Hi, we need a tabletop linear-axis sorting demonstrator to show our waste-recognition software to our first pilot customers. A belt carries small bits of waste past a camera, and a powered linear axis gets each one into the right one of five bins, the fifth being for things the software doesn't know. We're a start-up and need one machine this year, running at a customer's site in about two months. Aim for €5,000 in parts, not counting the camera set, which we already own.

Items run from 32 mm bottle tops to small packs 70 mm wide, 100 g each at most. Allow 1 kg on the belt at once and 250 g in each bin. The belt should run at about 0.2 m/s, and the right bin should be ready within 2 seconds of the software's answer. Items have to stop under the lens by themselves. The camera is 29 mm square with a C-mount lens and a 74 mm ring light. It looks straight down, and we want to change its height by 150 mm without tools. Bins are emptied by hand, also without tools.

It has to work on a 1.8 by 1.2 m table, including everything that moves; loose leads may hang over the edge. Two people carry it, so 25 kg at most. It runs indoors for a few hours a day, with visitors standing close who want to see everything and will reach in. So nothing that the axis moves may press on a finger with more than 140 N, the ISO/TS 15066 limit. Keep the machine itself on 24 V and 160 W, with mains only in bought supplies, and give it a stop button that cuts motor power.

**Design reasoning**

## What the brief comes down to

One machine in two months rules out tooling. I use stock timber, flat cutting, simple turning and bought units. The loads are small: 1 kg on the belt and 5 × 250 g in the bins. The largest standing force on the frame is the belt's own tension. The hard points are the fall from belt to bin, the width that a moving row sweeps, and fingers.

## Layout

| Choice | Taken | Rejected, and why |
|---|---|---|
| What the axis moves | The row of bins | A chute over fixed bins: the outer bin is 208 mm off centre. At a friction of 0.6 the chute must fall 0.6 × 208 = 125 mm, but belt and bin rim are 100 mm apart |
| Bins | Narrow side across the belt, 104 mm pitch | Long side across, about 176 mm pitch: the row sweeps 8 × 176 + 175 = 1583 mm, wider than the table |
| Axis drive | Toothed belt, 70 mm a turn: 343 rpm at 0.4 m/s | Screw of 10 mm lead: 2400 rpm, too fast for a plain stepper |
| Frame | Two spruce rails, 1.6 kg | 45 mm slotted profile, about 4.3 kg and dearer |
| Fingers | Limited motor current | A guard, which hides the bins and must open for emptying |

The roller axes are 1280 mm apart. That gives ten 100 g items over 100 mm each, and the machine stays 1497 mm long.

## The fall into the bin

The belt's end overhangs the back of the bin's mouth by 13.5 mm. A bottle top that clings to a slow belt leaves with its middle 24.5 mm beyond the idler's axis, which is 16.5 mm inside the mouth. One that leaves flat at 0.2 m/s flies about 0.2 m/s × 0.143 s = 29 mm while it falls 100 mm. The mouth is 155 mm long.

Across the belt, two infeed guides leave a lane of 80 mm, and the bin is 91 mm wide inside. That leaves 5.5 mm a side for belt wander and for errors in the bin's stop.

The idler sits on two arms of slotted profile that reach over the bins with 11 mm to spare. A bin lifts 7 mm off its lip and draws out below them.

## A timber frame against belt tension

The belt is 115 × 1.5 mm. At 4 N/mm for 1% stretch, 0.2% gives about 90 N in each run, so 180 N on each end roller. That pull acts some 120 mm above the neutral line of the rails and bends each with 90 × 0.12 = 11 N m. A bare 72 × 20 mm rail would bow about 4 mm over 1165 mm. An 18 × 20 mm rib glued on top brings this to about 1 mm.

The idler's holders slide along the arms' slots to tension and track the belt. Each arm stands on a 3 mm steel angle, bolted through the rail into T-nuts.

## Belt drive and slider beds

With 1 kg spread along the belt, the 700 mm span carries 5.5 N. Unsupported, it would sag 5.5 × 700 / (8 × 90) ≈ 5 mm, and its own weight adds to that. The light barrier's beam is only 3.5 mm above the belt, so two 4 mm plywood beds carry the upper run. The barrier stands on the camera bed itself. It halts a 32 mm item right under the lens.

Items of 4.5 mm or less don't cover its beam, so the controller also photographs the belt every 50 mm. Once a photograph shows such an item, the controller counts the belt motor's steps until the item's front edge is 16 mm past the lens's axis, halts the belt and photographs it again. The camera sees 210 mm along the belt, 105 mm of it ahead of the axis. A bottle top is wholly in view after 32 mm, and the next photograph comes up to 50 mm later. That leaves the software (105 + 16 − 32 − 50) / 200 ≈ 0.2 s to spot the item. With the camera at its lowest it sees about 134 mm, which leaves (67 + 16 − 32 − 50) / 200 = 0.005 s: too little. The interval must come down to 25 mm, which gives 0.13 s there but isn't in the model yet.

| Axis | Needs | Has |
|---|---|---|
| Belt | 12.5 N × 0.4 friction × 21 mm ≈ 0.1 N m, plus bearing drag | 1.0 N m running, direct from a NEMA 23 stepper |
| Shuttle | 27 N axis drag (0.3 N m, to be tested) + 25 N friction under load + 3 N to accelerate 2.5 kg at 1 m/s² = 55 N | 64 N running at 2.5 A |

550°/s on a 40 mm roller gives 0.2 m/s, so no reducer is needed. The roller is crowned by 0.4 mm on its diameter to centre the belt. Its 12 mm shaft runs in two 6000 bearings. Idler and support roller turn on 608 bearings on M8 rods.

## A shuttle that visitors can touch

The axis is a catalogue unit, assembled and tensioned, which saves weeks. The full bins hang about 110 mm in front of its two rods and, with their board, tip the carriage with about 2 N m. The rods are 40 mm apart, so each takes 50 N sideways, and at a friction of 0.25 the two make 25 N of drag. Its 2 N m motor could push 2 × 2π / 0.07 = 180 N at 4.2 A. With the driver set to 2.5 A it stalls at 107 N. It counts steps from a home switch, and rubber buffers end the stroke.

## Camera stand

A 20 × 16 mm column stands behind the belt. A clamping head slides on it, and a 22 mm boom carries the camera over the belt. Cross screws key the boom, so the camera can't turn. One knob frees the height.

## Pieces, materials and processes

| Pieces | Material | Process, and what it asks |
|---|---|---|
| Rails, feet, posts, guides | spruce | Sawn and drilled: straight pieces, square ends; the rails' T-nut seats are routed |
| Bin board | spruce | Routed, lips cut on edge |
| Bed brackets, beds, bearing blocks | plywood | Routed: rounded inside corners |
| Panels, shims, infeed guides | plywood | Laser-cut, then countersunk |
| Arm and motor angles, roller side plates | galvanised steel DX51D | Laser-cut; angles bent, inside radius one thickness |
| Motor plate, axis angle | aluminium 5052-H32 | Laser-cut; angle bent |
| Arms, axle holders | aluminium 6063-T6 | Sawn from profile |
| Roller tubes, caps, hubs, boom | aluminium 6061-T6 | Turned |
| Column, motor flange | aluminium 6061-T6 | Milled |
| Drive shaft, collar | stainless steel 303 | Turned; the shaft's flats milled |
| Cross head, camera holder | PA12 | Powder-printed: pockets and sockets in one piece |

Motors, couplings, bearings, linear axis, bins, belt, controls and supplies are bought.

## Power and leads

A desktop supply feeds the motors at 24 V; two plug-in adapters feed logic and light. The stop button acts through a two-channel safety relay that removes motor power. The 14 leads that come to the controls from outside pass under one notched clamp bar. Both motors stand still, so no cable chain is needed.

## Assembly and service

1. Screw the base together, with its brackets and feet.
2. Fit the linear axis with its motor, then the bin board.
3. Add arms, rollers, belt motor and beds. Wrap the belt, close its lacing and tension it.
4. Fit guides, panels, switches and camera stand.
5. Clip on the controls, wire them and prove the stop circuit.
6. Hook on the bins and teach five positions.

The laced belt comes off without dismantling the rollers, and control modules unclip.

## Check against the brief

| Target | Verdict |
|---|---|
| Table 1.8 × 1.2 m | Met: 1497 mm long; the bins and their board sweep 966 mm, overrun included |
| 25 kg | Budget 17 kg; the pieces add up to about 19.6 kg, socket strip and adapters included, which is over that budget but 5.4 kg under the limit; to be weighed |
| Five bins, 250 g each | By estimate 55 N needed, 64 N available; to be tested with full bins |
| 1 kg on the belt, about 0.2 m/s | Met: 9.6 rad/s × 20.75 mm = 0.199 m/s, with 0.1 N m of the motor's 1.0 N m, plus bearing drag |
| Items of 32 to 70 mm, 100 g | Lane and mouth fit; the fall is to be tested with real waste |
| Bin ready in 2 s | By calculation 416 / 400 + 0.4 = 1.4 s over the full row; to be tested with full bins |
| Item stops under the lens | Met for opaque items higher than 4.5 mm, which cover the whole beam: their front edge stops 16 mm past the lens's axis, which centres a 32 mm bottle top to about 3 mm. The controller halts flatter ones at the same point once a photograph shows them, but with the camera at its lowest that leaves the software only 0.005 s: missed there until the interval is cut from 50 to 25 mm; whether it spots them before they pass the lens is to be tested with real waste. Clear ones are to be tested |
| Camera height 150 mm, no tools | Met: 181 mm |
| Bins emptied without tools | Met: a bin lifts 7 mm off its 6 mm lip, with 11 mm free below the arms |
| 140 N on a finger | Stall force is 107 N; the impact is to be tested |
| 24 V, 160 W | About 117 W by estimate, to be tested; mains stays in the bought socket strip and supplies |
| Stop cuts motor power | Met as wired: two break contacts drop the safety relay, which cuts the 24 V to both drivers; to be proved at assembly |
| Two months | To be confirmed: no tooling is needed, but the delivery of bought units sets the date |
| €5,000 | Not costed; served by the timber frame, flat-cut parts and bought axis. The parts list must be priced before ordering |

Weak spots that stay open:

- Items must be laid between or behind the infeed guides, and cutlery lengthwise. The buyer must say whether that suits the demonstrations.
- A slow bottle top may clear the bin's back rim by less than a millimetre. The belt's end must reach further over the bins, or a sloping strip must cover the rim.
- The shuttle runs full bins with only about 9 N in hand. It has no encoder, so it must be homed again after a stall. If full bins prove too heavy, 3 A would give 77 N running and 129 N at stall.
- The belt's pull stands permanently on the arm angles' thin feet, at roughly 90 MPa. DX51D has no guaranteed yield point, so these angles must change to S250GD, with 250 MPa.

design.py (build123d, millimetres) builds the pieces and their assembly, and ends with product, the parts list, where each made piece names the folder of its shop programs. Its other words: bodies: what moves as one, the first standing still; joins: how the copies of a body hold; joints: a tree, each at 0 in the pose drawn; after: joints that move first; holds_by: the pair that keeps a setting, or hand, or load; loose: taken away before the rest moves; stops: copies that meet at the end of a range; couples: gears, screws, belts and cables; cables: drawn only; order: each copy with the way it comes from, and how far; show: about six seconds of the product at work; comes_out: pulls right out; beside: lies by the product; prop: only held or worked on; in_place: wound, tied or threaded where it sits; carries: the load of its use; yearly: how many are made in a year; spec: the ratings, loads, sizes and flows of such a product; turn: leaves its place by turning; drives: what moves each axis; tools: tool points with their payload. Part 1 of 3:

FILE: design.py
"""Tabletop sorter: a belt carries items under a camera, and a linear axis slides five bins across its end."""
from math import cos, degrees, radians, sin

from build123d import *


UP, DOWN, RIGHT, LEFT, FAR, NEAR = (0, 0, 1), (0, 0, -1), (1, 0, 0), (-1, 0, 0), (0, 1, 0), (0, -1, 0)
SIDES = (-1, 1)  # near, far
STANDING = (Align.CENTER, Align.CENTER, Align.MIN)
HANGING = (Align.CENTER, Align.CENTER, Align.MAX)

# Materials
WOOD, PLYWOOD, CARD, NYLON, PVC = "spruce", "plywood", "card", "PA12", "PVC"
ALUMINIUM, EXTRUDED, SHEET_ALUMINIUM = "aluminium 6061-T6", "aluminium 6063-T6", "aluminium 5052-H32"
GALVANISED, STAINLESS, FREE_STAINLESS = "galvanised steel DX51D", "stainless steel 304", "stainless steel 303"

# Holes for screws
CLEAR = {3: 3.4, 4: 4.5, 5: 5.5, 6: 6.6, 8: 9}
PITCH = {3: 0.5, 4: 0.7, 5: 0.8, 6: 1, 8: 1.25}
CORE = {3: 2.5, 4: 3.3, 5: 4.2, 6: 5, 8: 6.8}
PILOT = {3: 2, 3.5: 2.5, 4: 2.8, 4.2: 3}
THREAD_L = {3: 8, 4: 10, 5: 11, 8: 22}
WOOD_HEAD, SUNK_HEAD = {3: 6, 4: 8}, {4: 9, 5: 11.2}  # countersinks for wood screws and ISO 10642
M3_SEAT, M4_SEAT, M8_SEAT = (6.5, 3.5), (8, 4.5), (15, 9)  # counterbores: diameter, depth
LEAD_IN = 0.5

# Wooden frame
BOARD_T, BOARD_W = 20, 95
BASE_Z = 2 * BOARD_T
DECK = BASE_Z + BOARD_T
BASE_X, BASE_L, BASE_W, RAIL_W = 680, 1240, 188, 72
RAIL_Y = (BASE_W - RAIL_W) / 2
RIB_X, RIB = 702, (1196, 18, 20)
RIB_Y, RIB_SCREWS = BASE_W / 2 - RAIL_W + RIB[1] / 2, (-570, -285, 0, 285, 570)
FOOT_L, FEET = 278, [(117, 0), (1202, -19)]
FOOT_SCREWS = [(x, s * y) for s in SIDES for x, y in ((33, 52), (-12, 75))]
SOLE_W, SOLE_L, SOLE_SHIFT, SOLE_SCREWS = 70, 240, -37, [(-27, -104), (-27, 104), (-32, 20)]
FRONT_SOLE_BACK = 10  # the front sole is set back to clear the linear axis

# Rollers and belt
INSIDE = 83  # from the belt's centre line to the arms and side plates
ROLLER_Z, IDLER_X, SUPPORT_X, DRIVE_X = 174.5, -15, 685, 1265  # the belt's end overhangs the bins' back walls
BELT_X = (IDLER_X + DRIVE_X) / 2
ROLLER_D, ROLLER_L = 40, 140
ROLLER_BORE, CROWN, CROWN_L = 34, 0.4, 50
CAP_D, CAP_T = 46, 8
CAP_SEAT, CAP_SEAT_L, CAP_BORE, PRESS = 35, 12, 18, 0.08
ROLLER_END = ROLLER_L / 2 + CAP_T
BELT_W, BELT_T, BELT_SEAM_X = 115, 1.5, 228
BELT_TOP = ROLLER_Z + ROLLER_D / 2 + BELT_T
BELT_PULL = 90  # newtons in each run: the take-up stretches the belt by 0.2%, which is 2.7 at the idler
B608, B6000 = (8, 12.5, 22, 7), (10, 15.1, 26, 8)  # ISO 15 bearings: bore, inner ring, outside, width
BEARING_SPAN, BEARING_SEAT = 2 * (ROLLER_END - B608[3]), B608[2] - 0.01  # 22 K7
BEDDED_SEAT = B6000[2] + 0.4  # in plywood, a bearing is bedded in epoxy
SPACER_D, SPACER_BORE, SLEEVE_BORE = 12, 8.2, 9
SHAFT_D, SHAFT_TIP, HUB_BORE, FLAT, FLOAT = 12, 126, 12.1, 0.5, 0.5
BEARING_SEAT_L = B608[3] + FLOAT  # a roller's first bearing is pressed in flush and its second onto the spacer, both clear of their seats' floors
JOURNAL_D, STUB_D = 9.98, 9.96  # 10 f7: the bearings slide on by hand, with a low-strength retaining compound
COLLAR_D, COLLAR_L, COLLAR_NOSE_D, COLLAR_NOSE_L = 22, 10, 14, 9

# Side plates of the support and drive rollers
SHEET_T = 2
PLATE_W, PLATE_H, TALL_PLATE_H, PLATE_GRID = 55, 138, 183, (18, 20)
PLATE_OUT = INSIDE + SHEET_T
PLATE_SCREWS = [(-18, 12), (0, 22), (18, 32)]
CLEAT, CLEAT_SHIFT = (72, 18, 48), -6
CLEAT_SCREWS = (-28, 9)
BLOCK_T, AXLE_BLOCK, BEARING_BLOCK, BEARING_BLOCK_DROP = 15, (72, 52, 5), (76, 72, 2), 8  # width, height, corner
BLOCK_SCREWS, BLOCK_PILOT_L = [(x, z) for x in (-18, 18) for z in (-15, 15)], 12

# Arms of 45 x 45 profile, slot 10
PROFILE, SLOT_W, SLOT_LIP, SLOT_ROOM, PROFILE_CORE, PROFILE_BORE = 45, 10, 4, 20, 15, 8.5
ARM_X, ARM_L = 24.5, 215
ARM_Y, ARM_Z = INSIDE + PROFILE / 2, ROLLER_Z - PROFILE
GUSSET, GUSSET_T, GUSSET_HOLE = 42, 5, PROFILE / 2
ARM_ANGLE_X, ARM_ANGLE = 100, (60, 40, 85, 3)  # width, foot, upright, thickness
ARM_ANGLE_FOOT, ARM_ANGLE_BOLTS = [(-18, 27), (18, 27)], [(-15, ARM_Z - DECK), (15, ARM_Z - DECK)]
T_NUT, T_NUT_FLANGE, T_NUT_SEAT = (7.5, 12), (19, 1.3), (20, 1.5)  # DIN 1624 M6, under the rail: diameter and length of each

# Posts, guides and panels
POST, POST_XS = (47, 12, 186), (196, 1160)
POST_IN = BASE_W / 2 - POST[1]
POST_SCREWS = [(-10, 20), (10, 52)]
POST_BLOCK, POST_BLOCK_SCREWS = (47, 40, 65), [(8, 12), (8, 28)]
POST_CAP_WALL, POST_CAP_SKIRT = 1.5, 13
GUIDE_T, GUIDE_H, GUIDE_Z, GUIDE_SCREWS = 10, 26, 219, (-11, 11)
GUIDE_Y = POST_IN - GUIDE_T / 2
SHORT_GUIDE, NEAR_GUIDE = (-62, POST_XS[0] + POST[0] / 2), (596, 1190)
FAR_GUIDE, BLACK_STRIP = (SHORT_GUIDE[0], 1200), (POST_XS[0] - POST[0] / 2, 705)
BLACK_ANGLE, BLACK_NOTCH = (25, 10, 1), (78, 14)
PACKER_X, PACKER_L = 945, 60
INFEED_GUIDE, INFEED_T, INFEED_SCREWS = (1120, 1225), 9, (1130, 1160)
LANE_W, LANE_MOUTH, LANE_FLARE = 80, 120, 60  # between the infeed guides: the width, the width at the mouth, the length of the flare
INFEED_Z = GUIDE_Z - GUIDE_H / 2 - INFEED_T
PLY_T, CARD_T = 4, 0.5
SIDE_PANEL_X, SIDE_PANEL, SIDE_PANEL_SCREWS = 408, (376, 202), (-175, 0, 175)
TALL_PANEL_X, TALL_PANEL, TALL_PANEL_SCREWS = 1008, (205, 302), (-85, 0, 60)
RED_SIGN, RED_SIGN_Z, WHITE_SIGN, WHITE_SIGN_Z = (304, 154), 148, (178, 82), 289

# Switch shelf
SHELF_X, SHELF_Z, SHELF = 814, 130, (180, 90)
SHELF_Y = -BASE_W / 2 - SHELF[1] / 2
KNEE_XS, KNEE_T, KNEE_H, KNEE_EYE = (750, 887), 18, SHELF_Z - PLY_T - DECK, (-97, 44, 12)
KNEE = [(-92, 0), (-56, 0), (-56, 28), (-88, KNEE_H), (-132, KNEE_H), (-132, KNEE_H - 8), (-92, 17)]  # y, and height above the rail
KNEE_SCREWS, SHELF_SCREW_Y = (-81, -67), -113
STOP_AT, STOP_HOLE, STOP_TRAVEL = (864, -145), 22.3, 4  # IEC 60947-5-1 mounting hole
TOGGLE_AT, TOGGLE_HOLE = (789, -141), 6.3

# Motors, NEMA 23
MOTOR_W, MOTOR_HOLES, MOTOR_PILOT, MOTOR_EAR, MOTOR_SHAFT, MOTOR_SHAFT_L = 56.4, 47.14, 38.1, 5, 6.35, 21
MOTOR_BOLTS = [(u * MOTOR_HOLES / 2, v * MOTOR_HOLES / 2) for u in SIDES for v in SIDES]
BELT_MOTOR_L, SHUTTLE_MOTOR_L, BELL_L = 54, 96, 12
ROTOR_D = 35
HOOD, SOCKET_Y, SOCKET_DROP = 7, 12, 14
BELT_COUPLING = (35, 13, 14)  # diameter, hub, jaws
SHUTTLE_COUPLING = (25, 10, 10)
MOTOR_PLATE_X, MOTOR_PLATE_Y, MOTOR_PLATE = 1257, FEET[1][1] - FOOT_L / 2, (114, 208, 4)
MOTOR_ANGLE_X, MOTOR_ANGLE = 1224, (48, 50, 75, 3)
MOTOR_ANGLE_FOOT, MOTOR_ANGLE_BOLTS = [(-13, 38), (13, 24)], [(x, z) for z in (16, 65) for x in (-13, 13)]  # the upper bolts

# Linear axis: a catalogue toothed-belt unit, which comes assembled and tensioned
AXIS_X, AXIS_Y, AXIS_Z, RAIL_L = 31.5, 6, 44, 640
ROD_X, ROD_Z, ROD_D, ROD_NECK = -14.5, 20, 10, 4
RAIL_FRONT, RAIL_BACK, RAIL_H = -4.5, 20.5, 48
RAIL_WAY = (-2, 18, 32)  # front, back and height of the belt's return
RAIL_BEAD = (6.5, 10)  # in the back wall, for its threads
RAIL_SLOT_X, RAIL_SLOT = 5, (4, 8, 2, 6)  # mouth, room, lip, depth
RAIL_SCREWS = [(u * ROD_X, v * ROD_Z) for u in SIDES for v in SIDES]
END_BLOCK, RAIL_SEAT, TENSION_HOLE = (43, 50, 80), (8, 6), (6, 8)
PULLEY_Y = (RAIL_L + END_BLOCK[1]) / 2
POCKET, POCKET_R = (30, 20, 40), 3
SPIGOT_D, RECESS_Z = 29.94, 26  # centres the motor flange; the floor under the coupling
TEETH, TOOTH_PITCH, PULLEY_D, PULLEY_W, PULLEY_RIM = 14, 5, 21.14, 16, (26, 1.5)  # HTD 5M, flanged on both sides
GROOVE_R, GROOVE_DEPTH, GROOVE_FLARE, TOOTH_TIP_R = 1.6, 2.16, 6, 0.48  # ISO 13050 H5M
PULLEY_SHAFT, PULLEY_END, PULLEY_TIP = 8, 19, 37
TOOTHED_W, TOOTHED_T = 15, 1.7
BUFFER_D, BUFFER_L, BUFFER_Z = 10, 7, 32
FLANGE_W, FLANGE_H, FLANGE_LEDGE = 56, 28, 12
FLANGE_BORE, FLANGE_SEAT, FLANGE_PILOT, FLANGE_GRIP = 27, 30, 3, 17
MOTOR_SEAT = (MOTOR_PILOT + 0.1, 2)
FLANGE_SCREWS = [(x, y) for x in (-16, 16) for y in (-19, 19)]
KEY_HOLE = 6  # the way to the coupling's set screws
SHIM, SHIM_SCREWS = (49, 50), [(-16, -12), (16, 12)]
PAD, PAD_SCREWS = (60, 38, 16), (-15, 15)
PAD_X = (END_BLOCK[0] + PAD[0]) / 2
TAB, TAB_AT, TAB_SCREWS, SENSOR_AT = (66, 40), (-3, -48.5), [(-18, -34), (18, -34)], (-14, -54)
CABLE_TAB, CABLE_TAB_Y, CABLE_TAB_SCREWS = (20, 50, 15, SHEET_T), 15, [(-1, 10.5), (6, 10.5)]
CABLE_SLOT, CABLE_TAB_THREAD = (32, 24, 5), 5  # the slot's middle, length and width
AXIS_ANGLE, AXIS_ANGLE_FOOT = (84, 46, 28, 3), [(-35, 36), (35, 36)]
AXIS_ANGLE_BOLTS = [(y, DECK + AXIS_ANGLE[3] - AXIS_Z) for y in (-25, 25)]

# Carriage and bins
CARRIAGE_Y, CARRIAGE = 214, (10, 180, 74)
WINDOW_Y, WINDOW = 70, (26, 44, 6)  # lightens the carriage
SLIDE_BACK, SLIDE_NOSE, SLIDE_L, SLIDE_IN, SLIDE_SLIT, SLIDE_BORE = 10, 7, 30, 8, 6, 10.2
SLIDE_Y = (CARRIAGE[1] - SLIDE_L) / 2
CARRIAGE_X = AXIS_X + ROD_X - SLIDE_BACK
CLAMP, CLAMP_Y = (18, 30, 20), 20
BINS, BIN_PITCH, OVERRUN = 5, 104, 15
STROKE = (BINS - 1) * BIN_PITCH
BIN_W, BIN_H, BIN_Z, BIN_WALL, BIN_RIM, BIN_HOOK = 103, 73, 23, 2, 4, 12
BIN_FLOOR, BIN_NOSE, BIN_TOP, BIN_CHIN, BIN_LIP = 132, 161, 143, 18, 36
HOOK_SLOT, BIN_LABEL = (4.5, 5, 10), (60, 11)  # from the bin's back, width, depth; the label's frame
BIN_BOARD_T, BIN_BOARD_BOLTS = 18, [(y, z) for y in (-50, 50) for z in (-8, 22)]
LIP_T, LIP_H, LIP_L, LIP_BEVEL, LIP_GROOVE = 4, 6, BIN_W - 2 * BIN_RIM - 1, 1, 4  # one lip in each bin's hook
LIP_BACK, LIP_Z = HOOK_SLOT[0] + HOOK_SLOT[1] - 0.2, BIN_H - BIN_HOOK
BIN_X = CARRIAGE_X - CARRIAGE[0] - BIN_BOARD_T

# Camera stand
COLUMN_X, COLUMN_Y, COLUMN_W, COLUMN_T, COLUMN_TOP = 297, 180, 20, 16, 636
COLUMN_BOARD_Y, COLUMN_BOARD_SCREWS = 77, [(x, y) for x in (-25, 25) for y in (-48, 78)]
COLUMN_FOOT, COLUMN_SEAT, COLUMN_GROOVE = (64, 60, 20), 5, COLUMN_W + 0.2
COLUMN_FOOT_SCREWS = [(x, y) for x in (-25, 25) for y in (-22, 22)]
COLUMN_Z = BASE_Z + COLUMN_FOOT[2] - COLUMN_SEAT
TICK_Z, TICKS, TICK_STEP, TICK_W, TICK_DEPTH, TICK_L = 150, 46, 10, 1, 0.3, (8, 14)
STOP_BAR, STOP_BAR_Z = (16, 3, 6), 619
HEAD_Z, HEAD_D, HEAD_FRONT, HEAD_BACK, HEAD_SLEEVE = 510, 34, 60, 24, (30, 32, 47)
KNOB_Z, KNOB_BOSS_D, KNOB_STUD = -16, 26, 20
HEAD_DROP, HEAD_RISE = 92, STOP_BAR_Z - STOP_BAR[2] / 2 - HEAD_Z - HEAD_D / 2
LOW_STOP_Z = HEAD_Z - HEAD_SLEEVE[2] - HEAD_DROP - 3.5
HEAD_SCREWS, PRINT_PLAY = (-48, -26), 0.4
KNOB_NUT = (13, 6.5)  # DIN 557 M8
KNOB_NUT_Y = COLUMN_T / 2 + 2 * PRINT_PLAY
BOOM_D, BOOM_Y, SPOT_FACE, THUMB_D, THUMB_STUD = 22, (28, 164), 1, 20, 14
HOLDER_D, HOLDER_H, HOLDER_BOSS_D, HOLDER_BOSS_Y, THUMB_Y = 56, 20, HEAD_D, 50, 40
CAMERA_W, CAMERA_Z, CAMERA_H, CAMERA_NOSE_D, CAMERA_NOSE = 29, 495, 29, 40, 7
CAMERA_SCREWS, CAMERA_GRIP = (-6, 6), 8
C_MOUNT, C_PITCH = 25.4, 0.794  # C-mount, 1-32 UN
LENS_D, LENS_L, LENS_WAIST = 30, 38, 28
LIGHT_D, LIGHT_BORE, LIGHT_H, LIGHT_Z, DIFFUSER_T = 74, 32, 22, 461, 4
ADAPTER_D, ADAPTER_T, ADAPTER_BORE, LIGHT_SCREW_R = 48, 8, 30.1, 19.5

# Controls behind the conveyor
CONTROL_AT, CONTROL_BOARD = (600, 138), (400, 230, PLY_T)
RISER, RISERS, RISER_SCREWS = (34, 70, BASE_Z - CONTROL_BOARD[2]), [(420, RAIL_Y), (780, RAIL_Y)], (-20, 20)
DIN_Y, DIN_L, DIN_W, DIN_H, DIN_SCREWS = 148, 320, 35, 7.5, (-150, 150)  # EN 60715 rail
# Modules: width, depth, height, and the columns and rows of their clamps
PC, COUPLER, DRIVER = (82, 82, 40, 10, 2), (44, 100, 64, 4, 4), (24, 100, 64, 4, 4)
INPUTS, OUTPUTS = (12, 100, 64, 2, 7), (12, 100, 64, 2, 5)
RELAY, FUSE, COMMON = (22, 96, 64, 3, 6), (8, 62, 52, 1, 3), (24, 56, 36, 4, 4)
CLAMP_GRID, CLAMP_DEPTH = (6, 12), 1
PC_X, COUPLER_X, INPUTS_X, OUTPUTS_X, DRIVER_XS, RELAY_X, FUSE_XS, COMMON_X = 501, 572, 600, 612, (630, 654), 679, (696, 704), 724
DIN_Z = CONTROL_BOARD[2] + DIN_H
# Every lead passes under one clamp bar, which takes its pull: the notch and the diameter of each
LEADS = {"camera": (-7, 5), "near barrier": (-6, 3), "far barrier": (-5, 3), "light": (-4, 4), "home": (-3, 3), "trigger": (-2, 3.5), "shuttle": (-1, 6),
         "belt": (1, 6), "start": (2, 4), "stop": (3, 5), "reset": (4, 4), "light supply": (5, 3), "logic supply": (6, 3), "motor supply": (7, 5)}
BAR_AT, BAR, LEAD_PITCH, LEAD_PINCH = (640, 242), (216, 18, 12), 12, 0.3
BAR_BOLTS = [k * 8 * LEAD_PITCH for k in (-1, 0, 1)]

# The item that is sorted: a crown cap at the infeed
ITEM_X, ITEM_D, ITEM_H = 1150, 32, 6
ITEM_FALL = [(30, 32), (60, 39), (90, 45), (120, 53), (150, 58), (180, 60)]  # its turn as it falls, and how far beyond the idler's axis it is then

# Light barrier: its beam halts the item's leading edge, with the item under the lens
BARRIER, BARRIER_SCREWS, BEAM_D = (24, 10, 10), (-8, 8), 2
BARRIER_X, BARRIER_Y = COLUMN_X - ITEM_D / 2, 72  # the back of each head

# Slider beds under the carrying run, each on two brackets that reach in from the far rail
BED, BED_XS, BED_BEVEL, BED_EAR = (530, 110, PLY_T), (400, 975), 1.5, 30
BED_Z = BELT_TOP - BELT_T - BED[2]
BED_SCREWS = [(x, y) for x in (-150, 150) for y in (-30, 30)]
BRACKET_XS = sorted({x + u for x in BED_XS for u, _ in BED_SCREWS})
BRACKET_T, BRACKET_H, BRACKET_R, BRACKET_SCREWS = 18, BED_Z - DECK, 4, (54, 80)
BRACKET_THROAT = [(66, BRACKET_H - 24), (66, 50)]  # clears the return run
BRACKET = [(44, 0), (90, 0), (90, BRACKET_H - 23), (62, BRACKET_H), (-45, BRACKET_H), (-45, BRACKET_H - 16), *BRACKET_THROAT, (44, 28)]  # y, and height above the rail

# Supply on the table
STRIP_AT, STRIP = Location((165, -277, 0), (0, 0, 4)), (52, 205, 40)
STRIP_SOCKETS, SOCKET_D, SOCKET_DEPTH, ROCKER_Y = (-19, 27, 73), 38, 17, -67  # CEE 7/3 sockets
BRICK_AT, BRICK, WALL_ADAPTER = Location((285, -162, 0), (0, 0, 9)), (72, 156, 32), (62, 30, 46)
BRICK_LABEL, SEAM = (56, 124), (0.6, 0.4)  # a seam's width and depth


# ---------------------------------------------------------------- Shared features

def facing(point, way, x_dir=None):
    """The place at a point whose z axis points that way."""
    return Plane(origin=point, x_dir=x_dir, z_dir=way).location


def holes(points, way, d, depth, sink=0, bore=None):
    """Drills into the face that looks that way; sink: a countersink's diameter; bore: a counterbore's diameter and depth."""
    with Locations(*[facing(p, way) for p in points]):
        if sink:
            CounterSinkHole(d / 2, sink / 2, depth, 90)
        elif bore:
            CounterBoreHole(d / 2, bore[0] / 2, bore[1], depth)
        else:
            Hole(d / 2, depth)


def tapped(points, way, size, depth=None):
    """Blind threads, drilled three pitches deeper."""
    depth = depth or THREAD_L[size]
    holes(points, way, CORE[size], depth + 3 * PITCH[size])
    holes(points, way, size, depth)


def turned(profile):
    """Revolves a half section, given as (diameter, z), about z."""
    with BuildSketch(Plane.XZ) as section:
        Polygon(*[(d / 2, z) for d, z in profile], align=None)
    revolve(section.sketch, Axis.Z)


def seam(plane, size, corner=0.1):
    """A fine groove round a housing of this section."""
    width, depth = SEAM
    with BuildSketch(plane) as band:
        Rectangle(size[0] + 2, size[1] + 2)
        RectangleRounded(size[0] - 2 * depth, size[1] - 2 * depth, corner, mode=Mode.SUBTRACT)
    extrude(band.sketch, amount=width / 2, both=True, mode=Mode.SUBTRACT)


def ring(outside, bore, length):
    with BuildPart() as part:
        Cylinder(outside / 2, length, align=STANDING)
        Hole(bore / 2)
    return part.part


def middle(span):
    return sum(span) / 2


# ---------------------------------------------------------------- Wooden frame

BASE_SCREWS = [(x + u, v) for x, _ in FEET for u, v in FOOT_SCREWS] + RISERS + [(COLUMN_X + u, v) for u, v in COLUMN_BOARD_SCREWS]
UNDER_SCREWS = ([(x + u, s * (INSIDE - CLEAT[1] / 2)) for x in (SUPPORT_X, DRIVE_X) for s in SIDES for u in CLEAT_SCREWS]
                + [(x - s * u, s * (POST_IN - v)) for x in POST_XS for s in SIDES for u, v in POST_BLOCK_SCREWS]
                + [(x, y) for x in KNEE_XS for y in KNEE_SCREWS]
                + [(x, y) for x in BRACKET_XS for y in BRACKET_SCREWS])
DECK_SCREWS = [(AXIS_X + RAIL_BACK + v, u) for u, v in AXIS_ANGLE_FOOT]
ARM_BOLTS = [(ARM_ANGLE_X + u, s * (INSIDE - v)) for s in SIDES for u, v in ARM_ANGLE_FOOT]
PANEL_SCREWS = [SIDE_PANEL_X + u for u in SIDE_PANEL_SCREWS] + [TALL_PANEL_X + u for u in TALL_PANEL_SCREWS]


def in_rail(side, points, z):
    """Those of the points that lie on this side's rail, in its own coordinates."""
    return [(x - BASE_X, y - side * RAIL_Y, z) for x, y in points if y * side > 0]


def base_rail(side):
    with BuildPart() as part:
        Box(BASE_L, RAIL_W, BOARD_T, align=STANDING)
        holes(in_rail(side, BASE_SCREWS, BOARD_T), UP, CLEAR[4], BOARD_T, sink=WOOD_HEAD[4])
        holes(in_rail(side, UNDER_SCREWS, 0), DOWN, CLEAR[4], BOARD_T, sink=WOOD_HEAD[4])
        holes(in_rail(side, [(RIB_X + x, side * RIB_Y) for x in RIB_SCREWS], 0), DOWN, CLEAR[3], BOARD_T, sink=WOOD_HEAD[3])
        holes(in_rail(side, DECK_SCREWS, BOARD_T), UP, PILOT[4.2], BOARD_T)
        holes(in_rail(side, ARM_BOLTS, 0), DOWN, T_NUT[0], BOARD_T, bore=T_NUT_SEAT)
    return part.part


def make_near_rail():
    with BuildPart() as part:
        add(base_rail(-1))
        holes([(x - BASE_X, -RAIL_W / 2, BOARD_T / 2) for x in PANEL_SCREWS], NEAR, PILOT[3], 18)
    return part.part


def make_far_rail():
    return base_rail(1)


def make_rib():
    with BuildPart() as part:
        Box(*RIB, align=STANDING)
        holes([(x, 0, 0) for x in RIB_SCREWS], DOWN, PILOT[3], 17)
    return part.part


def cross_board(pilots, centre, sole_back=0):
    with BuildPart() as part:
        Box(BOARD_W, FOOT_L, BOARD_T, align=STANDING)
        holes([(x + sole_back, y, BOARD_T) for x, y in SOLE_SCREWS], UP, CLEAR[4], BOARD_T, sink=WOOD_HEAD[4])
        holes([(x, y - centre, BOARD_T) for x, y in pilots], UP, PILOT[4], BOARD_T)
    return part.part


def make_front_foot():
    return cross_board(FOOT_SCREWS, FEET[0][1], FRONT_SOLE_BACK)


def make_rear_foot():
    with BuildPart() as part:
        add(cross_board(FOOT_SCREWS, FEET[1][1]))
        holes([(MOTOR_ANGLE_X - FEET[1][0] + u, v - FOOT_L / 2, BOARD_T) for u, v in MOTOR_ANGLE_FOOT], UP, PILOT[4.2], BOARD_T)
    return part.part


def make_column_board():
    return cross_board(COLUMN_BOARD_SCREWS + [(x, COLUMN_Y + y) for x, y in COLUMN_FOOT_SCREWS], COLUMN_BOARD_Y)


def make_sole():
    with BuildPart() as part:
        Box(SOLE_W, SOLE_L, BOARD_T, align=STANDING)
        holes([(x - SOLE_SHIFT, y, BOARD_T) for x, y in SOLE_SCREWS], UP, PILOT[4], 17)
    return part.part


def make_cleat():
    with BuildPart() as part:
        Box(*CLEAT, align=STANDING)
        holes([(x - CLEAT_SHIFT, 0, 0) for x in CLEAT_SCREWS], DOWN, PILOT[4], 27)
        holes([(x - CLEAT_SHIFT, -CLEAT[1] / 2, z) for x, z in PLATE_SCREWS], NEAR, PILOT[4.2], CLEAT[1])
    return part.part


def make_riser():
    with BuildPart() as part:
        Box(*RISER, align=STANDING)
        holes([(0, y, RISER[2]) for y in (0, *RISER_SCREWS)], UP, PILOT[4.2], RISER[2])
    return part.part


def make_control_board():
    with BuildPart() as part:
        with BuildSketch():
            RectangleRounded(*CONTROL_BOARD[:2], 3)
        extrude(amount=CONTROL_BOARD[2])
        holes([(x - CONTROL_AT[0], y + v - CONTROL_AT[1], 0) for x, y in RISERS for v in RISER_SCREWS], DOWN, CLEAR[4], CONTROL_BOARD[2], sink=WOOD_HEAD[4])
        bolts = [(x, DIN_Y) for x in DIN_SCREWS] + [(BAR_AT[0] - CONTROL_AT[0] + x, BAR_AT[1]) for x in BAR_BOLTS]
        holes([(x, y - CONTROL_AT[1], 0) for x, y in bolts], DOWN, CLEAR[4], CONTROL_BOARD[2], sink=SUNK_HEAD[4])
    return part.part


def make_cable_bar():
    with BuildPart() as part:
        Box(*BAR, align=STANDING)
        for notch, d in LEADS.values():
            with Locations((notch * LEAD_PITCH, 0, 0)):
                Box(d + 1, BAR[1], d - LEAD_PINCH, align=STANDING, mode=Mode.SUBTRACT)
        holes([(x, 0, BAR[2]) for x in BAR_BOLTS], UP, CLEAR[4], BAR[2])
    return part.part


# ---------------------------------------------------------------- Posts, guides, panels and shelf

def make_post_block():
    """The post lies against y = 0."""
    with BuildPart() as part:
        Box(*POST_BLOCK, align=(Align.CENTER, Align.MIN, Align.MIN))
        holes([(x, y, 0) for x, y in POST_BLOCK_SCREWS], DOWN, PILOT[4], 27)
        holes([(x, 0, z) for x, z in POST_SCREWS], NEAR, PILOT[4], 25)
    return part.part


def make_rear_post():
    """Its inner face is y = 0."""
    with BuildPart() as part:
        Box(*POST, align=(Align.CENTER, Align.MAX, Align.MIN))
        holes([(x, -POST[1], z) for x, z in POST_SCREWS], NEAR, CLEAR[4], POST[1], sink=WOOD_HEAD[4])
        holes([(x, 0, GUIDE_Z - DECK) for x in GUIDE_SCREWS], FAR, PILOT[3], 10.5)
    return part.part


def make_post_cap():
    """Keeps the post's bright end out of the camera's view."""
    with BuildPart() as part:
        with Locations((0, POST_CAP_WALL, POST_CAP_WALL)):
            Box(POST[0] + PRINT_PLAY + 2 * POST_CAP_WALL, POST[1] + POST_CAP_WALL, POST_CAP_SKIRT + POST_CAP_WALL, align=(Align.CENTER, Align.MAX, Align.MAX))
        Box(POST[0] + PRINT_PLAY, *POST[1:], align=(Align.CENTER, Align.MAX, Align.MAX), mode=Mode.SUBTRACT)
    return part.part


def guide(span, side, fixings):
    """A strip that is screwed on from the belt's side."""
    with BuildPart() as part:
        Box(span[1] - span[0], GUIDE_T, GUIDE_H)
        holes([(x + u - middle(span), -side * GUIDE_T / 2, 0) for x in fixings for u in GUIDE_SCREWS], (0, -side, 0), CLEAR[3], GUIDE_T, sink=WOOD_HEAD[3])
    return part.part


def make_near_short_guide():
    return guide(SHORT_GUIDE, -1, POST_XS[:1])


def long_guide(span, side, fixings):
    """A guide that carries an infeed guide under it."""
    with BuildPart() as part:
        add(guide(span, side, fixings))
        holes([(x - middle(span), 0, -GUIDE_H / 2) for x in INFEED_SCREWS], DOWN, PILOT[3], 17)
    return part.part


def make_near_long_guide():
    return long_guide(NEAR_GUIDE, -1, (PACKER_X, POST_XS[1]))


def make_far_guide():
    return long_guide(FAR_GUIDE, 1, POST_XS)


def make_infeed_guide():
    """Covers the belt's edge where items are laid on, and so keeps them in a lane narrower than a bin. The belt's centre line is y = 0."""
    start, end = INFEED_GUIDE
    length = end - start
    with BuildPart() as part:
        with BuildSketch() as outline:
            Polygon((0, LANE_W / 2), (length - LANE_FLARE, LANE_W / 2), (length, LANE_MOUTH / 2), (length, POST_IN), (0, POST_IN), align=None)
            fillet(outline.vertices(), 2)
        extrude(amount=INFEED_T)
        for z, way in ((0, DOWN), (INFEED_T, UP)):  # turned over, it serves the other side
            holes([(x - start, GUIDE_Y, z) for x in INFEED_SCREWS], way, CLEAR[3], INFEED_T, sink=WOOD_HEAD[3])
    return part.part


def make_black_strip():
    """An angle over the far guide, under the camera; its heel is the x axis."""
    (width, height, wall), length = BLACK_ANGLE, BLACK_STRIP[1] - BLACK_STRIP[0]
    with BuildPart() as part:
        with BuildSketch(Plane.YZ):
            Polygon((0, 0), (width, 0), (width, wall), (wall, wall), (wall, height), (0, height), align=None)
        extrude(amount=length)
        with Locations((length, 0, 0)):
            Box(*BLACK_NOTCH, height, align=(Align.MAX, Align.MIN, Align.MIN), mode=Mode.SUBTRACT)
    return part.part


def make_guide_packer():
    with BuildPart() as part:
        Box(PACKER_L, POST[1], GUIDE_H)
        holes([(x, POST[1] / 2, 0) for x in GUIDE_SCREWS], FAR, PILOT[3], POST[1])
    return part.part


def panel(size, screws):
    with BuildPart() as part:
        with BuildSketch():
            RectangleRounded(*size, 1, align=(Align.CENTER, Align.MIN))
        extrude(amount=PLY_T)
        holes([(x, BOARD_T / 2, PLY_T) for x in screws], UP, CLEAR[3], PLY_T, sink=WOOD_HEAD[3])
    return part.part


def make_side_panel():
    return panel(SIDE_PANEL, SIDE_PANEL_SCREWS)


def make_tall_panel():
    return panel(TALL_PANEL, TALL_PANEL_SCREWS)


def sign(size):
    with BuildPart() as part:
        with BuildSketch():
            RectangleRounded(*size, 0.5)
        extrude(amount=CARD_T)
    return part.part


def make_red_sign():
    return sign(RED_SIGN)


def make_white_sign():
    return sign(WHITE_SIGN)


def make_shelf():
    with BuildPart() as part:
        with BuildSketch():
            RectangleRounded(*SHELF, 3)
            with Locations((-SHELF_X, -SHELF_Y)):
                with Locations(STOP_AT):
                    Circle(STOP_HOLE / 2, mode=Mode.SUBTRACT)
                with Locations(TOGGLE_AT):
                    Circle(TOGGLE_HOLE / 2, mode=Mode.SUBTRACT)
                with Locations(*[(x, SHELF_SCREW_Y) for x in KNEE_XS]):
                    Circle(CLEAR[4] / 2, mode=Mode.SUBTRACT)
        extrude(amount=PLY_T)
    return part.part


def make_shelf_knee():
    """Takes a blow on the stop button. Its x is the machine's y, and its y is up."""
    with BuildPart() as part:
        with BuildSketch():
            Polygon(*KNEE, align=None)
        extrude(amount=KNEE_T)
        holes([(*KNEE_EYE[:2], KNEE_T)], UP, KNEE_EYE[2], KNEE_T)
        holes([(y, 0, KNEE_T / 2) for y in KNEE_SCREWS], NEAR, PILOT[4], 27)
        holes([(SHELF_SCREW_Y, KNEE_H, KNEE_T / 2)], FAR, PILOT[4.2], 17)
    return part.part


# ---------------------------------------------------------------- Slider beds

def make_bed_bracket():
    """Its x is the machine's y, and its y is up."""
    with BuildPart() as part:
        with BuildSketch() as outline:
            Polygon(*BRACKET, align=None)
            fillet([outline.vertices().sort_by_distance(corner)[0] for corner in BRACKET_THROAT], BRACKET_R)
        extrude(amount=BRACKET_T)
        holes([(y, 0, BRACKET_T / 2) for y in BRACKET_SCREWS], NEAR, PILOT[4], 27)
        holes([(y, BRACKET_H, BRACKET_T / 2) for x, y in BED_SCREWS if x > 0], FAR, PILOT[3], 13)
    return part.part


def make_infeed_bed():
    """Its ends are bevelled, so that the belt's lacing rides on."""
    with BuildPart() as part:
        Box(*BED, align=STANDING)
        chamfer(part.edges().group_by(Axis.Z)[-1].filter_by(Axis.Y), BED_BEVEL)
        holes([(x, y, BED[2]) for x, y in BED_SCREWS], UP, CLEAR[3], BED[2], sink=WOOD_HEAD[3])
    return part.part


EAR_X = BARRIER_X - BED_XS[0]
EAR_HOLES = [(EAR_X + x, s * (BARRIER_Y - BARRIER[1] / 2), BED[2]) for s in SIDES for x in BARRIER_SCREWS]


def make_camera_bed():
    """The light barrier stands on its ears, so that the beam keeps its height above the belt under any load."""
    with BuildPart() as part:
        add(make_infeed_bed())
        with Locations((EAR_X, 0, 0)):
            Box(BED_EAR, 2 * BARRIER_Y, BED[2], align=STANDING)
        fillet([e for e in part.edges().filter_by(Axis.Z) if abs(e.center().X - EAR_X) < BED_EAR and abs(e.center().Y) < BARRIER_Y - 1], BRACKET_R)
        holes(EAR_HOLES, UP, CLEAR[3], BED[2])
    return part.part


# ---------------------------------------------------------------- Sheet metal

def angle(size, foot_holes, foot_d, upright_holes, upright_d):
    """A bent angle with its heel on the x axis: the foot along +y, the upright along +z, inside radius one thickness."""
    width, foot, upright, t = size
    with BuildPart() as part:
        with BuildSketch(Plane.YZ) as section:
            Polygon((0, 0), (foot, 0), (foot, t), (t, t), (t, upright), (0, upright), align=None)
            fillet(section.vertices().sort_by_distance((t, t))[0], t)
            fillet(section.vertices().sort_by_distance((0, 0))[0], 2 * t)
        extrude(amount=width / 2, both=True)
        if foot_holes:
            holes([(x, y, t) for x, y in foot_holes], UP, foot_d, t)
        if upright_holes:
            holes([(x, t, z) for x, z in upright_holes], FAR, upright_d, t)
    return part.part


def make_arm_angle():
    return angle(ARM_ANGLE, ARM_ANGLE_FOOT, CLEAR[6], ARM_ANGLE_BOLTS, CLEAR[8])


def make_motor_angle():
    return angle(MOTOR_ANGLE, MOTOR_ANGLE_FOOT, CLEAR[4], MOTOR_ANGLE_BOLTS, CLEAR[5])


def make_axis_angle():
    return angle(AXIS_ANGLE, AXIS_ANGLE_FOOT, CLEAR[4], AXIS_ANGLE_BOLTS, CLEAR[4])


def make_cable_tab():
    with BuildPart() as part:
        add(angle(CABLE_TAB, [], 0, CABLE_TAB_SCREWS, CLEAR[3]))
        with BuildSketch():
            with Locations((0, CABLE_SLOT[0])):
                SlotOverall(*CABLE_SLOT[1:], rotation=90)
        extrude(amount=SHEET_T, mode=Mode.SUBTRACT)
    return part.part


def perforated_plate(height, axle_hole, more=()):
    step_x, step_y = PLATE_GRID
    with BuildPart() as part:
        with BuildSketch():
            RectangleRounded(PLATE_W, height, 2, align=(Align.CENTER, Align.MIN))
            with Locations((0, PLATE_SCREWS[0][1] + 1.5 * step_y)):
                with GridLocations(2 * step_x, step_y, 2, 4):
                    Circle(CLEAR[4] / 2, mode=Mode.SUBTRACT)
                with GridLocations(0, step_y, 1, 3):
                    Circle(CLEAR[4] / 2, mode=Mode.SUBTRACT)
            with Locations((0, ROLLER_Z - DECK)):
                Circle(axle_hole / 2, mode=Mode.SUBTRACT)
                with Locations(*BLOCK_SCREWS, *more):
                    Circle(CLEAR[4] / 2, mode=Mode.SUBTRACT)
        extrude(amount=SHEET_T)
    return part.part


def make_support_plate():
    return perforated_plate(PLATE_H, PROFILE_BORE)


def make_near_drive_plate():
    return perforated_plate(PLATE_H, CAP_BORE)


def make_far_drive_plate():
    return perforated_plate(TALL_PLATE_H, CAP_BORE, [(x, y) for x in (-PLATE_GRID[0], PLATE_GRID[0]) for y in (38, 58)] + [(0, 48)])


def make_motor_plate():
    with BuildPart() as part:
        with BuildSketch():
            RectangleRounded(*MOTOR_PLATE[:2], 2, align=(Align.CENTER, Align.MIN))
            with Locations((DRIVE_X - MOTOR_PLATE_X, ROLLER_Z)):  # NEMA 23 face
                Circle((MOTOR_PILOT + 0.3) / 2, mode=Mode.SUBTRACT)
                with Locations(*MOTOR_BOLTS):
                    Circle(CLEAR[4] / 2, mode=Mode.SUBTRACT)
            with Locations((MOTOR_ANGLE_X - MOTOR_PLATE_X, BASE_Z)):
                with Locations(*MOTOR_ANGLE_BOLTS):
                    Circle(CLEAR[5] / 2, mode=Mode.SUBTRACT)
        extrude(amount=MOTOR_PLATE[2])
    return part.part


# ---------------------------------------------------------------- Arms and rollers

def slotted_profile(length):
    face, core, mouth, room = PROFILE / 2, PROFILE_CORE / 2, SLOT_W / 2, SLOT_ROOM / 2
    half = [(core, core - 1.5), (room + 1.5, room), (face - SLOT_LIP, room), (face - SLOT_LIP, mouth), (face + 1, mouth)]
    with BuildPart() as part:
        with BuildSketch() as section:
            RectangleRounded(PROFILE, PROFILE, 3)
            with PolarLocations(0, 4):
                Polygon(*[(u, -v) for u, v in half], *half[::-1], align=None, mode=Mode.SUBTRACT)
            fillet([v for v in section.vertices() if min(abs(v.X), abs(v.Y)) <= room + 0.1], 0.6)
            with GridLocations(32.4, 32.4, 2, 2):
                RectangleRounded(9.4, 9.4, 1.5, mode=Mode.SUBTRACT)
            Circle(PROFILE_BORE / 2, mode=Mode.SUBTRACT)
        extrude(amount=length / 2, both=True)
    return part.part


def make_arm():
    return slotted_profile(ARM_L)


def make_axle_holder():
    return slotted_profile(PROFILE)


# Half a roller, from its end: the crown that keeps the belt in the middle, and the cap's seat
TUBE_END, TUBE_STEP = ROLLER_L / 2, ROLLER_L / 2 - CAP_SEAT_L - 1
TUBE_CROWN = [(ROLLER_D - CROWN, TUBE_END), (ROLLER_D, CROWN_L / 2)]
TUBE_SEAT = [(CAP_SEAT + 2 * LEAD_IN, TUBE_END), (CAP_SEAT, TUBE_END - LEAD_IN), (CAP_SEAT, TUBE_STEP), (ROLLER_BORE, TUBE_STEP - LEAD_IN)]


def make_roller_tube():
    half = TUBE_CROWN[::-1] + TUBE_SEAT
    with BuildPart() as part:
        turned(half + [(d, -z) for d, z in half[::-1]])
    return part.part


# The outside of caps and hubs, from the spigot's end to the outer face at z = 0
CAP_OUTLINE = [(CAP_SEAT - 1, -CAP_T - CAP_SEAT_L), (CAP_SEAT + PRESS, 1 - CAP_T - CAP_SEAT_L), (CAP_SEAT + PRESS, -CAP_T),
               (CAP_D - 2 * LEAD_IN, -CAP_T), (CAP_D, LEAD_IN - CAP_T), (CAP_D, -LEAD_IN), (CAP_D - 2 * LEAD_IN, 0)]
CAP_INSIDE = [(BEARING_SEAT + 2 * LEAD_IN, 0), (BEARING_SEAT, -LEAD_IN), (BEARING_SEAT, -BEARING_SEAT_L), (CAP_BORE, -BEARING_SEAT_L)]  # seat of a 608 bearing


def make_roller_cap():
    with BuildPart() as part:
        turned(CAP_OUTLINE + CAP_INSIDE + [(CAP_BORE, -CAP_T - CAP_SEAT_L)])
    return part.part


def make_bearing_spacer():
    return ring(SPACER_D, SLEEVE_BORE, BEARING_SPAN)


def make_axle_spacer():
    return ring(SPACER_D, SPACER_BORE, INSIDE - ROLLER_END)


def make_drive_hub():
    end = -CAP_T - CAP_SEAT_L
    with BuildPart() as part:
        turned(CAP_OUTLINE + [(HUB_BORE + 2 * LEAD_IN, 0), (HUB_BORE, -LEAD_IN), (HUB_BORE, end + LEAD_IN), (HUB_BORE + 2 * LEAD_IN, end)])
        holes([(CAP_D / 2, 0, -CAP_T / 2)], RIGHT, 4, CAP_D / 2)  # M4 set screw
    return part.part


# From the far end to the coupling; z is the machine's y
SHAFT_OUTLINE = [(JOURNAL_D - 2 * LEAD_IN, PLATE_OUT + B6000[3] + 1), (JOURNAL_D, PLATE_OUT + B6000[3] + 1 - LEAD_IN), (JOURNAL_D, PLATE_OUT - FLOAT), (SHAFT_D, PLATE_OUT - FLOAT),
                 (SHAFT_D, -PLATE_OUT), (JOURNAL_D, -PLATE_OUT), (JOURNAL_D, -PLATE_OUT - B6000[3] + LEAD_IN), (STUB_D, -PLATE_OUT - B6000[3]),
                 (STUB_D, LEAD_IN - SHAFT_TIP), (STUB_D - 2 * LEAD_IN, -SHAFT_TIP)]
SHAFT_FLATS = [(SHAFT_D / 2 - FLAT, s * (ROLLER_END - CAP_T / 2), 10) for s in SIDES] + [(B6000[0] / 2 - FLAT, 12 - SHAFT_TIP, 24)]  # height, middle, length


def make_drive_shaft():
    with BuildPart() as part:
        turned([(0, SHAFT_OUTLINE[0][1]), *SHAFT_OUTLINE, (0, -SHAFT_TIP)])
        for height, z, length in SHAFT_FLATS:
            with Locations((height, 0, z)):
                Box(2, SHAFT_D, length, align=(Align.MIN, Align.CENTER, Align.CENTER), mode=Mode.SUBTRACT)
    return part.part


COLLAR_OUTLINE = [(COLLAR_NOSE_D, COLLAR_L + COLLAR_NOSE_L), (COLLAR_NOSE_D, COLLAR_L), (COLLAR_D - 2 * LEAD_IN, COLLAR_L), (COLLAR_D, COLLAR_L - LEAD_IN), (COLLAR_D, 0)]


def make_shaft_collar():
    length = COLLAR_L + COLLAR_NOSE_L
    with BuildPart() as part:
        turned([(0, length), *COLLAR_OUTLINE, (0, 0)])
        holes([(0, 0, length)], UP, B6000[0], length, sink=B6000[0] + 2 * LEAD_IN)
        holes([(COLLAR_D / 2, 0, COLLAR_L / 2)], RIGHT, 4, COLLAR_D / 2)
    return part.part


def make_axle_block():
    """Its face against the plate is z = 0."""
    with BuildPart() as part:
        with BuildSketch():
            RectangleRounded(*AXLE_BLOCK)
        extrude(amount=-BLOCK_T)
        holes([(0, 0, 0)], UP, PROFILE_BORE, BLOCK_T)
        holes([(x, y, 0) for x, y in BLOCK_SCREWS], UP, PILOT[3.5], BLOCK_PILOT_L)
    return part.part


def make_bearing_block():
    with BuildPart() as part:
        with BuildSketch():
            with Locations((0, -BEARING_BLOCK_DROP)):
                RectangleRounded(*BEARING_BLOCK)
        extrude(amount=-BLOCK_T)
        holes([(0, 0, 0)], UP, CAP_BORE, BLOCK_T)
        holes([(0, 0, 0)], UP, BEDDED_SEAT, B6000[3], sink=BEDDED_SEAT + 2 * LEAD_IN)  # seat of a 6000 bearing
        holes([(x, y, 0) for x, y in BLOCK_SCREWS], UP, PILOT[3.5], BLOCK_PILOT_L)
    return part.part


# ---------------------------------------------------------------- Linear axis, as bought

RAIL_THREADS = [(RAIL_BACK, 0, AXIS_Y - y) for y, _ in AXIS_ANGLE_BOLTS]
FLANGE_THREADS = [(x, y, END_BLOCK[2] / 2) for x, y in FLANGE_SCREWS]
DRIVE_FEET = [(x, y, -END_BLOCK[2] / 2) for x, y in SHIM_SCREWS]
IDLER_FEET = [(x, -y, END_BLOCK[2] / 2) for x, y in SHIM_SCREWS]
CARRIAGE_THREADS = [(-CARRIAGE[0], y, z) for y, z in BIN_BOARD_BOLTS]
PULLEY_SCREW_Z = PULLEY_TIP - SHUTTLE_COUPLING[1] / 2


def make_axis_rail():
    """Along z, with two round rails, the belt's return and two sensor slots."""
    mouth, room, lip, depth = RAIL_SLOT
    with BuildPart() as part:
        with BuildSketch():
            with Locations((middle((RAIL_FRONT, RAIL_BACK)), 0)):
                RectangleRounded(RAIL_BACK - RAIL_FRONT, RAIL_H, 1)
            with Locations((ROD_X, ROD_Z), (ROD_X, -ROD_Z)):
                Circle(ROD_D / 2)
                Rectangle(RAIL_FRONT - ROD_X, ROD_NECK, align=(Align.MIN, Align.CENTER))
            with Locations((middle(RAIL_WAY[:2]), 0)):
                RectangleRounded(RAIL_WAY[1] - RAIL_WAY[0], RAIL_WAY[2], 2, mode=Mode.SUBTRACT)
            with Locations((RAIL_BACK, 0)):
                RectangleRounded(*RAIL_BEAD, 1, align=(Align.MAX, Align.CENTER))
            for s in SIDES:
                with Locations((RAIL_SLOT_X, s * (RAIL_H - lip - depth) / 2)):
                    RectangleRounded(room, depth - lip, 0.6, mode=Mode.SUBTRACT)
                with Locations((RAIL_SLOT_X, s * RAIL_H / 2)):
                    Rectangle(mouth, 2 * lip, mode=Mode.SUBTRACT)
        extrude(amount=RAIL_L / 2, both=True)
        holes(RAIL_THREADS, RIGHT, 4, RAIL_BEAD[0])
    return part.part

def end_block():
    """Round the pulley's axis, z; the rail meets its -y face."""
    width, length, height = END_BLOCK
    with BuildPart() as part:
        Box(*END_BLOCK)
        seam(Plane.XZ, (width, height))
        with BuildSketch(Plane.XZ.offset(length / 2)):
            RectangleRounded(*POCKET[:2], POCKET_R)
        extrude(amount=-POCKET[2], mode=Mode.SUBTRACT)
        Cylinder((PULLEY_SHAFT + 0.05) / 2, 2 * PULLEY_END + 0.2, mode=Mode.SUBTRACT)
        holes([(x, length / 2, z) for x, z in RAIL_SCREWS], FAR, *RAIL_SEAT)
        with BuildSketch(Plane.XZ.offset(RAIL_SEAT[1] - length / 2)):  # the heads of the screws into the rail
            with Locations(*RAIL_SCREWS):
                Circle(3.5)
                RegularPolygon(1.5, 6, major_radius=False, mode=Mode.SUBTRACT)
        extrude(amount=-4)
    return part.part


def make_drive_block():
    top = END_BLOCK[2] / 2 + FLANGE_PILOT
    with BuildPart() as part:
        add(end_block())
        with Locations((0, 0, END_BLOCK[2] / 2 - SEAM[1])):
            Cylinder(SPIGOT_D / 2, FLANGE_PILOT + SEAM[1], align=STANDING)
        holes([(0, 0, top)], UP, PULLEY_SHAFT + 0.05, top, bore=(FLANGE_BORE, top - RECESS_Z))
        tapped(FLANGE_THREADS, UP, 4)
        tapped(DRIVE_FEET, DOWN, 4)
        holes([(END_BLOCK[0] / 2, 0, PULLEY_SCREW_Z)], RIGHT, KEY_HOLE, END_BLOCK[0] / 2)
    return part.part


def make_idler_block():
    with BuildPart() as part:
        add(end_block())
        tapped(IDLER_FEET, UP, 4)
        holes([(-ROD_X, END_BLOCK[1] / 2, 0)], FAR, *TENSION_HOLE)
    return part.part


def make_idler_pulley():
    centre, flare = PULLEY_D / 2 - GROOVE_DEPTH + GROOVE_R, radians(GROOVE_FLARE)
    flank = [(centre + k * cos(flare) - GROOVE_R * sin(flare), k * sin(flare) + GROOVE_R * cos(flare)) for k in (0, GROOVE_DEPTH)]
    with BuildPart() as part:
        with BuildSketch() as teeth:
            Circle(PULLEY_D / 2)
            with PolarLocations(centre, TEETH):
                Circle(GROOVE_R, mode=Mode.SUBTRACT)
            with PolarLocations(0, TEETH):
                Polygon(*[(u, -v) for u, v in flank], *flank[::-1], align=None, mode=Mode.SUBTRACT)
            fillet([v for v in teeth.vertices() if Vector(v).length > PULLEY_D / 2 - 0.01], TOOTH_TIP_R)
        extrude(amount=PULLEY_W / 2, both=True)
        with Locations(*[(0, 0, s * (PULLEY_W + PULLEY_RIM[1]) / 2) for s in SIDES]):
            Cylinder(PULLEY_RIM[0] / 2, PULLEY_RIM[1])
        Cylinder(PULLEY_SHAFT / 2, 2 * PULLEY_END)
    return part.part


def make_drive_pulley():
    with BuildPart() as part:
        add(make_idler_pulley())
        Cylinder(PULLEY_SHAFT / 2, PULLEY_TIP, align=STANDING)
        chamfer(part.edges().sort_by(Axis.Z)[-1], LEAD_IN)
        with Locations((PULLEY_SHAFT / 2 - FLAT, 0, PULLEY_SCREW_Z)):
            Box(2, PULLEY_SHAFT, SHUTTLE_COUPLING[1], align=(Align.MIN, Align.CENTER, Align.CENTER), mode=Mode.SUBTRACT)
    return part.part


def make_toothed_belt():
    return belt_loop(2 * PULLEY_Y, PULLEY_D, TOOTHED_T, TOOTHED_W)


def make_carriage_plate():
    """Its face toward the rail is x = 0; two clamps hold the belt's ends."""
    with BuildPart() as part:
        Box(*CARRIAGE, align=(Align.MAX, Align.CENTER, Align.CENTER))
        with BuildSketch(Plane.YZ):
            with GridLocations(2 * WINDOW_Y, 0, 2, 1):
                RectangleRounded(*WINDOW)
        extrude(amount=-CARRIAGE[0], mode=Mode.SUBTRACT)
        with Locations(*[(0, s * CLAMP_Y, 0) for s in SIDES]):
            Box(*CLAMP, align=(Align.MIN, Align.CENTER, Align.CENTER))
        with Locations((AXIS_X - PULLEY_D / 2 - CARRIAGE_X, 0, 0)):
            Box(TOOTHED_T, CARRIAGE[1], TOOTHED_W, align=(Align.MAX, Align.CENTER, Align.CENTER), mode=Mode.SUBTRACT)
        holes(CARRIAGE_THREADS, LEFT, 5, CARRIAGE[0])
    return part.part


def make_slide_block():
    """Round its rail, which runs along y."""
    with BuildPart() as part:
        with Locations((-SLIDE_BACK, 0, -SLIDE_IN)):
            Box(SLIDE_BACK + SLIDE_NOSE, SLIDE_L, SLIDE_IN + CARRIAGE[2] / 2 - ROD_Z, align=(Align.MIN, Align.CENTER, Align.MIN))
        holes([(0, SLIDE_L / 2, 0)], FAR, SLIDE_BORE, SLIDE_L)
        Box(SLIDE_NOSE, SLIDE_L, SLIDE_SLIT, align=(Align.MIN, Align.CENTER, Align.CENTER), mode=Mode.SUBTRACT)
    return part.part


# ---------------------------------------------------------------- On the linear axis

COUPLING_SCREW_Z = PULLEY_TIP + SHUTTLE_COUPLING[2] + SHUTTLE_COUPLING[1] / 2


def make_motor_flange():
    with BuildPart() as part:
        Box(FLANGE_W, FLANGE_W, FLANGE_H, align=STANDING)
        with Locations((0, -(FLANGE_W + FLANGE_LEDGE) / 2, 0)):
            Box(FLANGE_W, FLANGE_LEDGE, FLANGE_H - PLY_T, align=STANDING)
        holes([(0, 0, FLANGE_H)], UP, FLANGE_BORE, FLANGE_H, bore=MOTOR_SEAT)  # NEMA 23 face
        chamfer(part.edges().filter_by(GeomType.CIRCLE).sort_by(Axis.Z)[-1], LEAD_IN)
        tapped([(x, y, FLANGE_H) for x, y in MOTOR_BOLTS], UP, 4)
        holes([(0, 0, 0)], DOWN, FLANGE_SEAT, FLANGE_PILOT, sink=FLANGE_SEAT + 2 * LEAD_IN)
        holes([(x, y, FLANGE_H) for x, y in FLANGE_SCREWS], UP, CLEAR[4], FLANGE_H, bore=(M4_SEAT[0], FLANGE_H - FLANGE_GRIP))
        tapped([(x, y, FLANGE_H - PLY_T) for x, y in TAB_SCREWS], UP, 3)
        tapped([(-FLANGE_W / 2, CABLE_TAB_Y - u, FLANGE_H - v) for u, v in CABLE_TAB_SCREWS], LEFT, 3, CABLE_TAB_THREAD)
        holes([(FLANGE_W / 2, 0, COUPLING_SCREW_Z - END_BLOCK[2] / 2)], RIGHT, KEY_HOLE, FLANGE_W / 2)
    return part.part


def shim(tongue):
    with BuildPart() as part:
        with BuildSketch():
            RectangleRounded(*SHIM, 1)
            if tongue:
                RectangleRounded(PAD_X + PAD[0] / 2 - 4, PAD[1] - 12, 1, align=(Align.MIN, Align.CENTER))
        extrude(amount=PLY_T)
        holes([(x, y, 0) for x, y in SHIM_SCREWS], DOWN, CLEAR[4], PLY_T, sink=SUNK_HEAD[4])
        if tongue:
            holes([(PAD_X + x, 0, 0) for x in PAD_SCREWS], DOWN, CLEAR[3], PLY_T, sink=WOOD_HEAD[3])
    return part.part


def make_drive_shim():
    return shim(tongue=False)


def make_idler_shim():
    return shim(tongue=True)


def make_axis_pad():
    with BuildPart() as part:
        Box(*PAD, align=STANDING)
        holes([(x, 0, 0) for x in PAD_SCREWS], DOWN, PILOT[3], 13)
    return part.part


def make_sensor_tab():
    with BuildPart() as part:
        with BuildSketch():
            RectangleRounded(*TAB, 1)
            with Locations((-TAB_AT[0], -TAB_AT[1])):
                with Locations(SENSOR_AT):
                    Circle(12.5 / 2, mode=Mode.SUBTRACT)  # for an M12 x 1 switch
                with Locations(*TAB_SCREWS):
                    Circle(CLEAR[3] / 2, mode=Mode.SUBTRACT)
        extrude(amount=PLY_T)
    return part.part


BOARD_BOLT_HOLES = [(CARRIAGE_Y - STROKE / 2 + y, AXIS_Z - BIN_Z + z) for y, z in BIN_BOARD_BOLTS]


def make_bin_board():
    """The bins' backs lie against x = 0. Each hangs by its hook on a lip, and lifts off to be emptied."""
    with BuildPart() as part:
        with BuildSketch(Plane.XZ):
            Rectangle(BIN_BOARD_T, BIN_H, align=(Align.MIN, Align.MIN))
            with Locations((0, LIP_Z)):
                Rectangle(LIP_BACK + LIP_GROOVE, BIN_HOOK, align=(Align.MIN, Align.MIN), mode=Mode.SUBTRACT)
        extrude(amount=BINS * BIN_PITCH / 2, both=True)
        with BuildSketch(*[Plane.XZ.offset(k * BIN_PITCH - STROKE / 2) for k in range(BINS)]) as lip:
            with Locations((LIP_BACK, LIP_Z)):
                Rectangle(LIP_T, LIP_H, align=(Align.MAX, Align.MIN))
            chamfer(lip.vertices().group_by(Axis.Y)[-1], LIP_BEVEL)
        extrude(amount=LIP_L / 2, both=True)
        holes([(0, y, z) for y, z in BOARD_BOLT_HOLES], LEFT, CLEAR[5], BIN_BOARD_T, sink=SUNK_HEAD[5])
    return part.part


# ---------------------------------------------------------------- Camera stand

def make_column_foot():
    with BuildPart() as part:
        Box(*COLUMN_FOOT, align=STANDING)
        with Locations((0, 0, COLUMN_FOOT[2])):
            Box(COLUMN_GROOVE, COLUMN_FOOT[1], COLUMN_SEAT, align=HANGING, mode=Mode.SUBTRACT)
        holes([(0, 0, 0)], DOWN, CLEAR[8], COLUMN_FOOT[2], bore=M8_SEAT)
        holes([(x, y, COLUMN_FOOT[2]) for x, y in COLUMN_FOOT_SCREWS], UP, CLEAR[4], COLUMN_FOOT[2], sink=WOOD_HEAD[4])
    return part.part
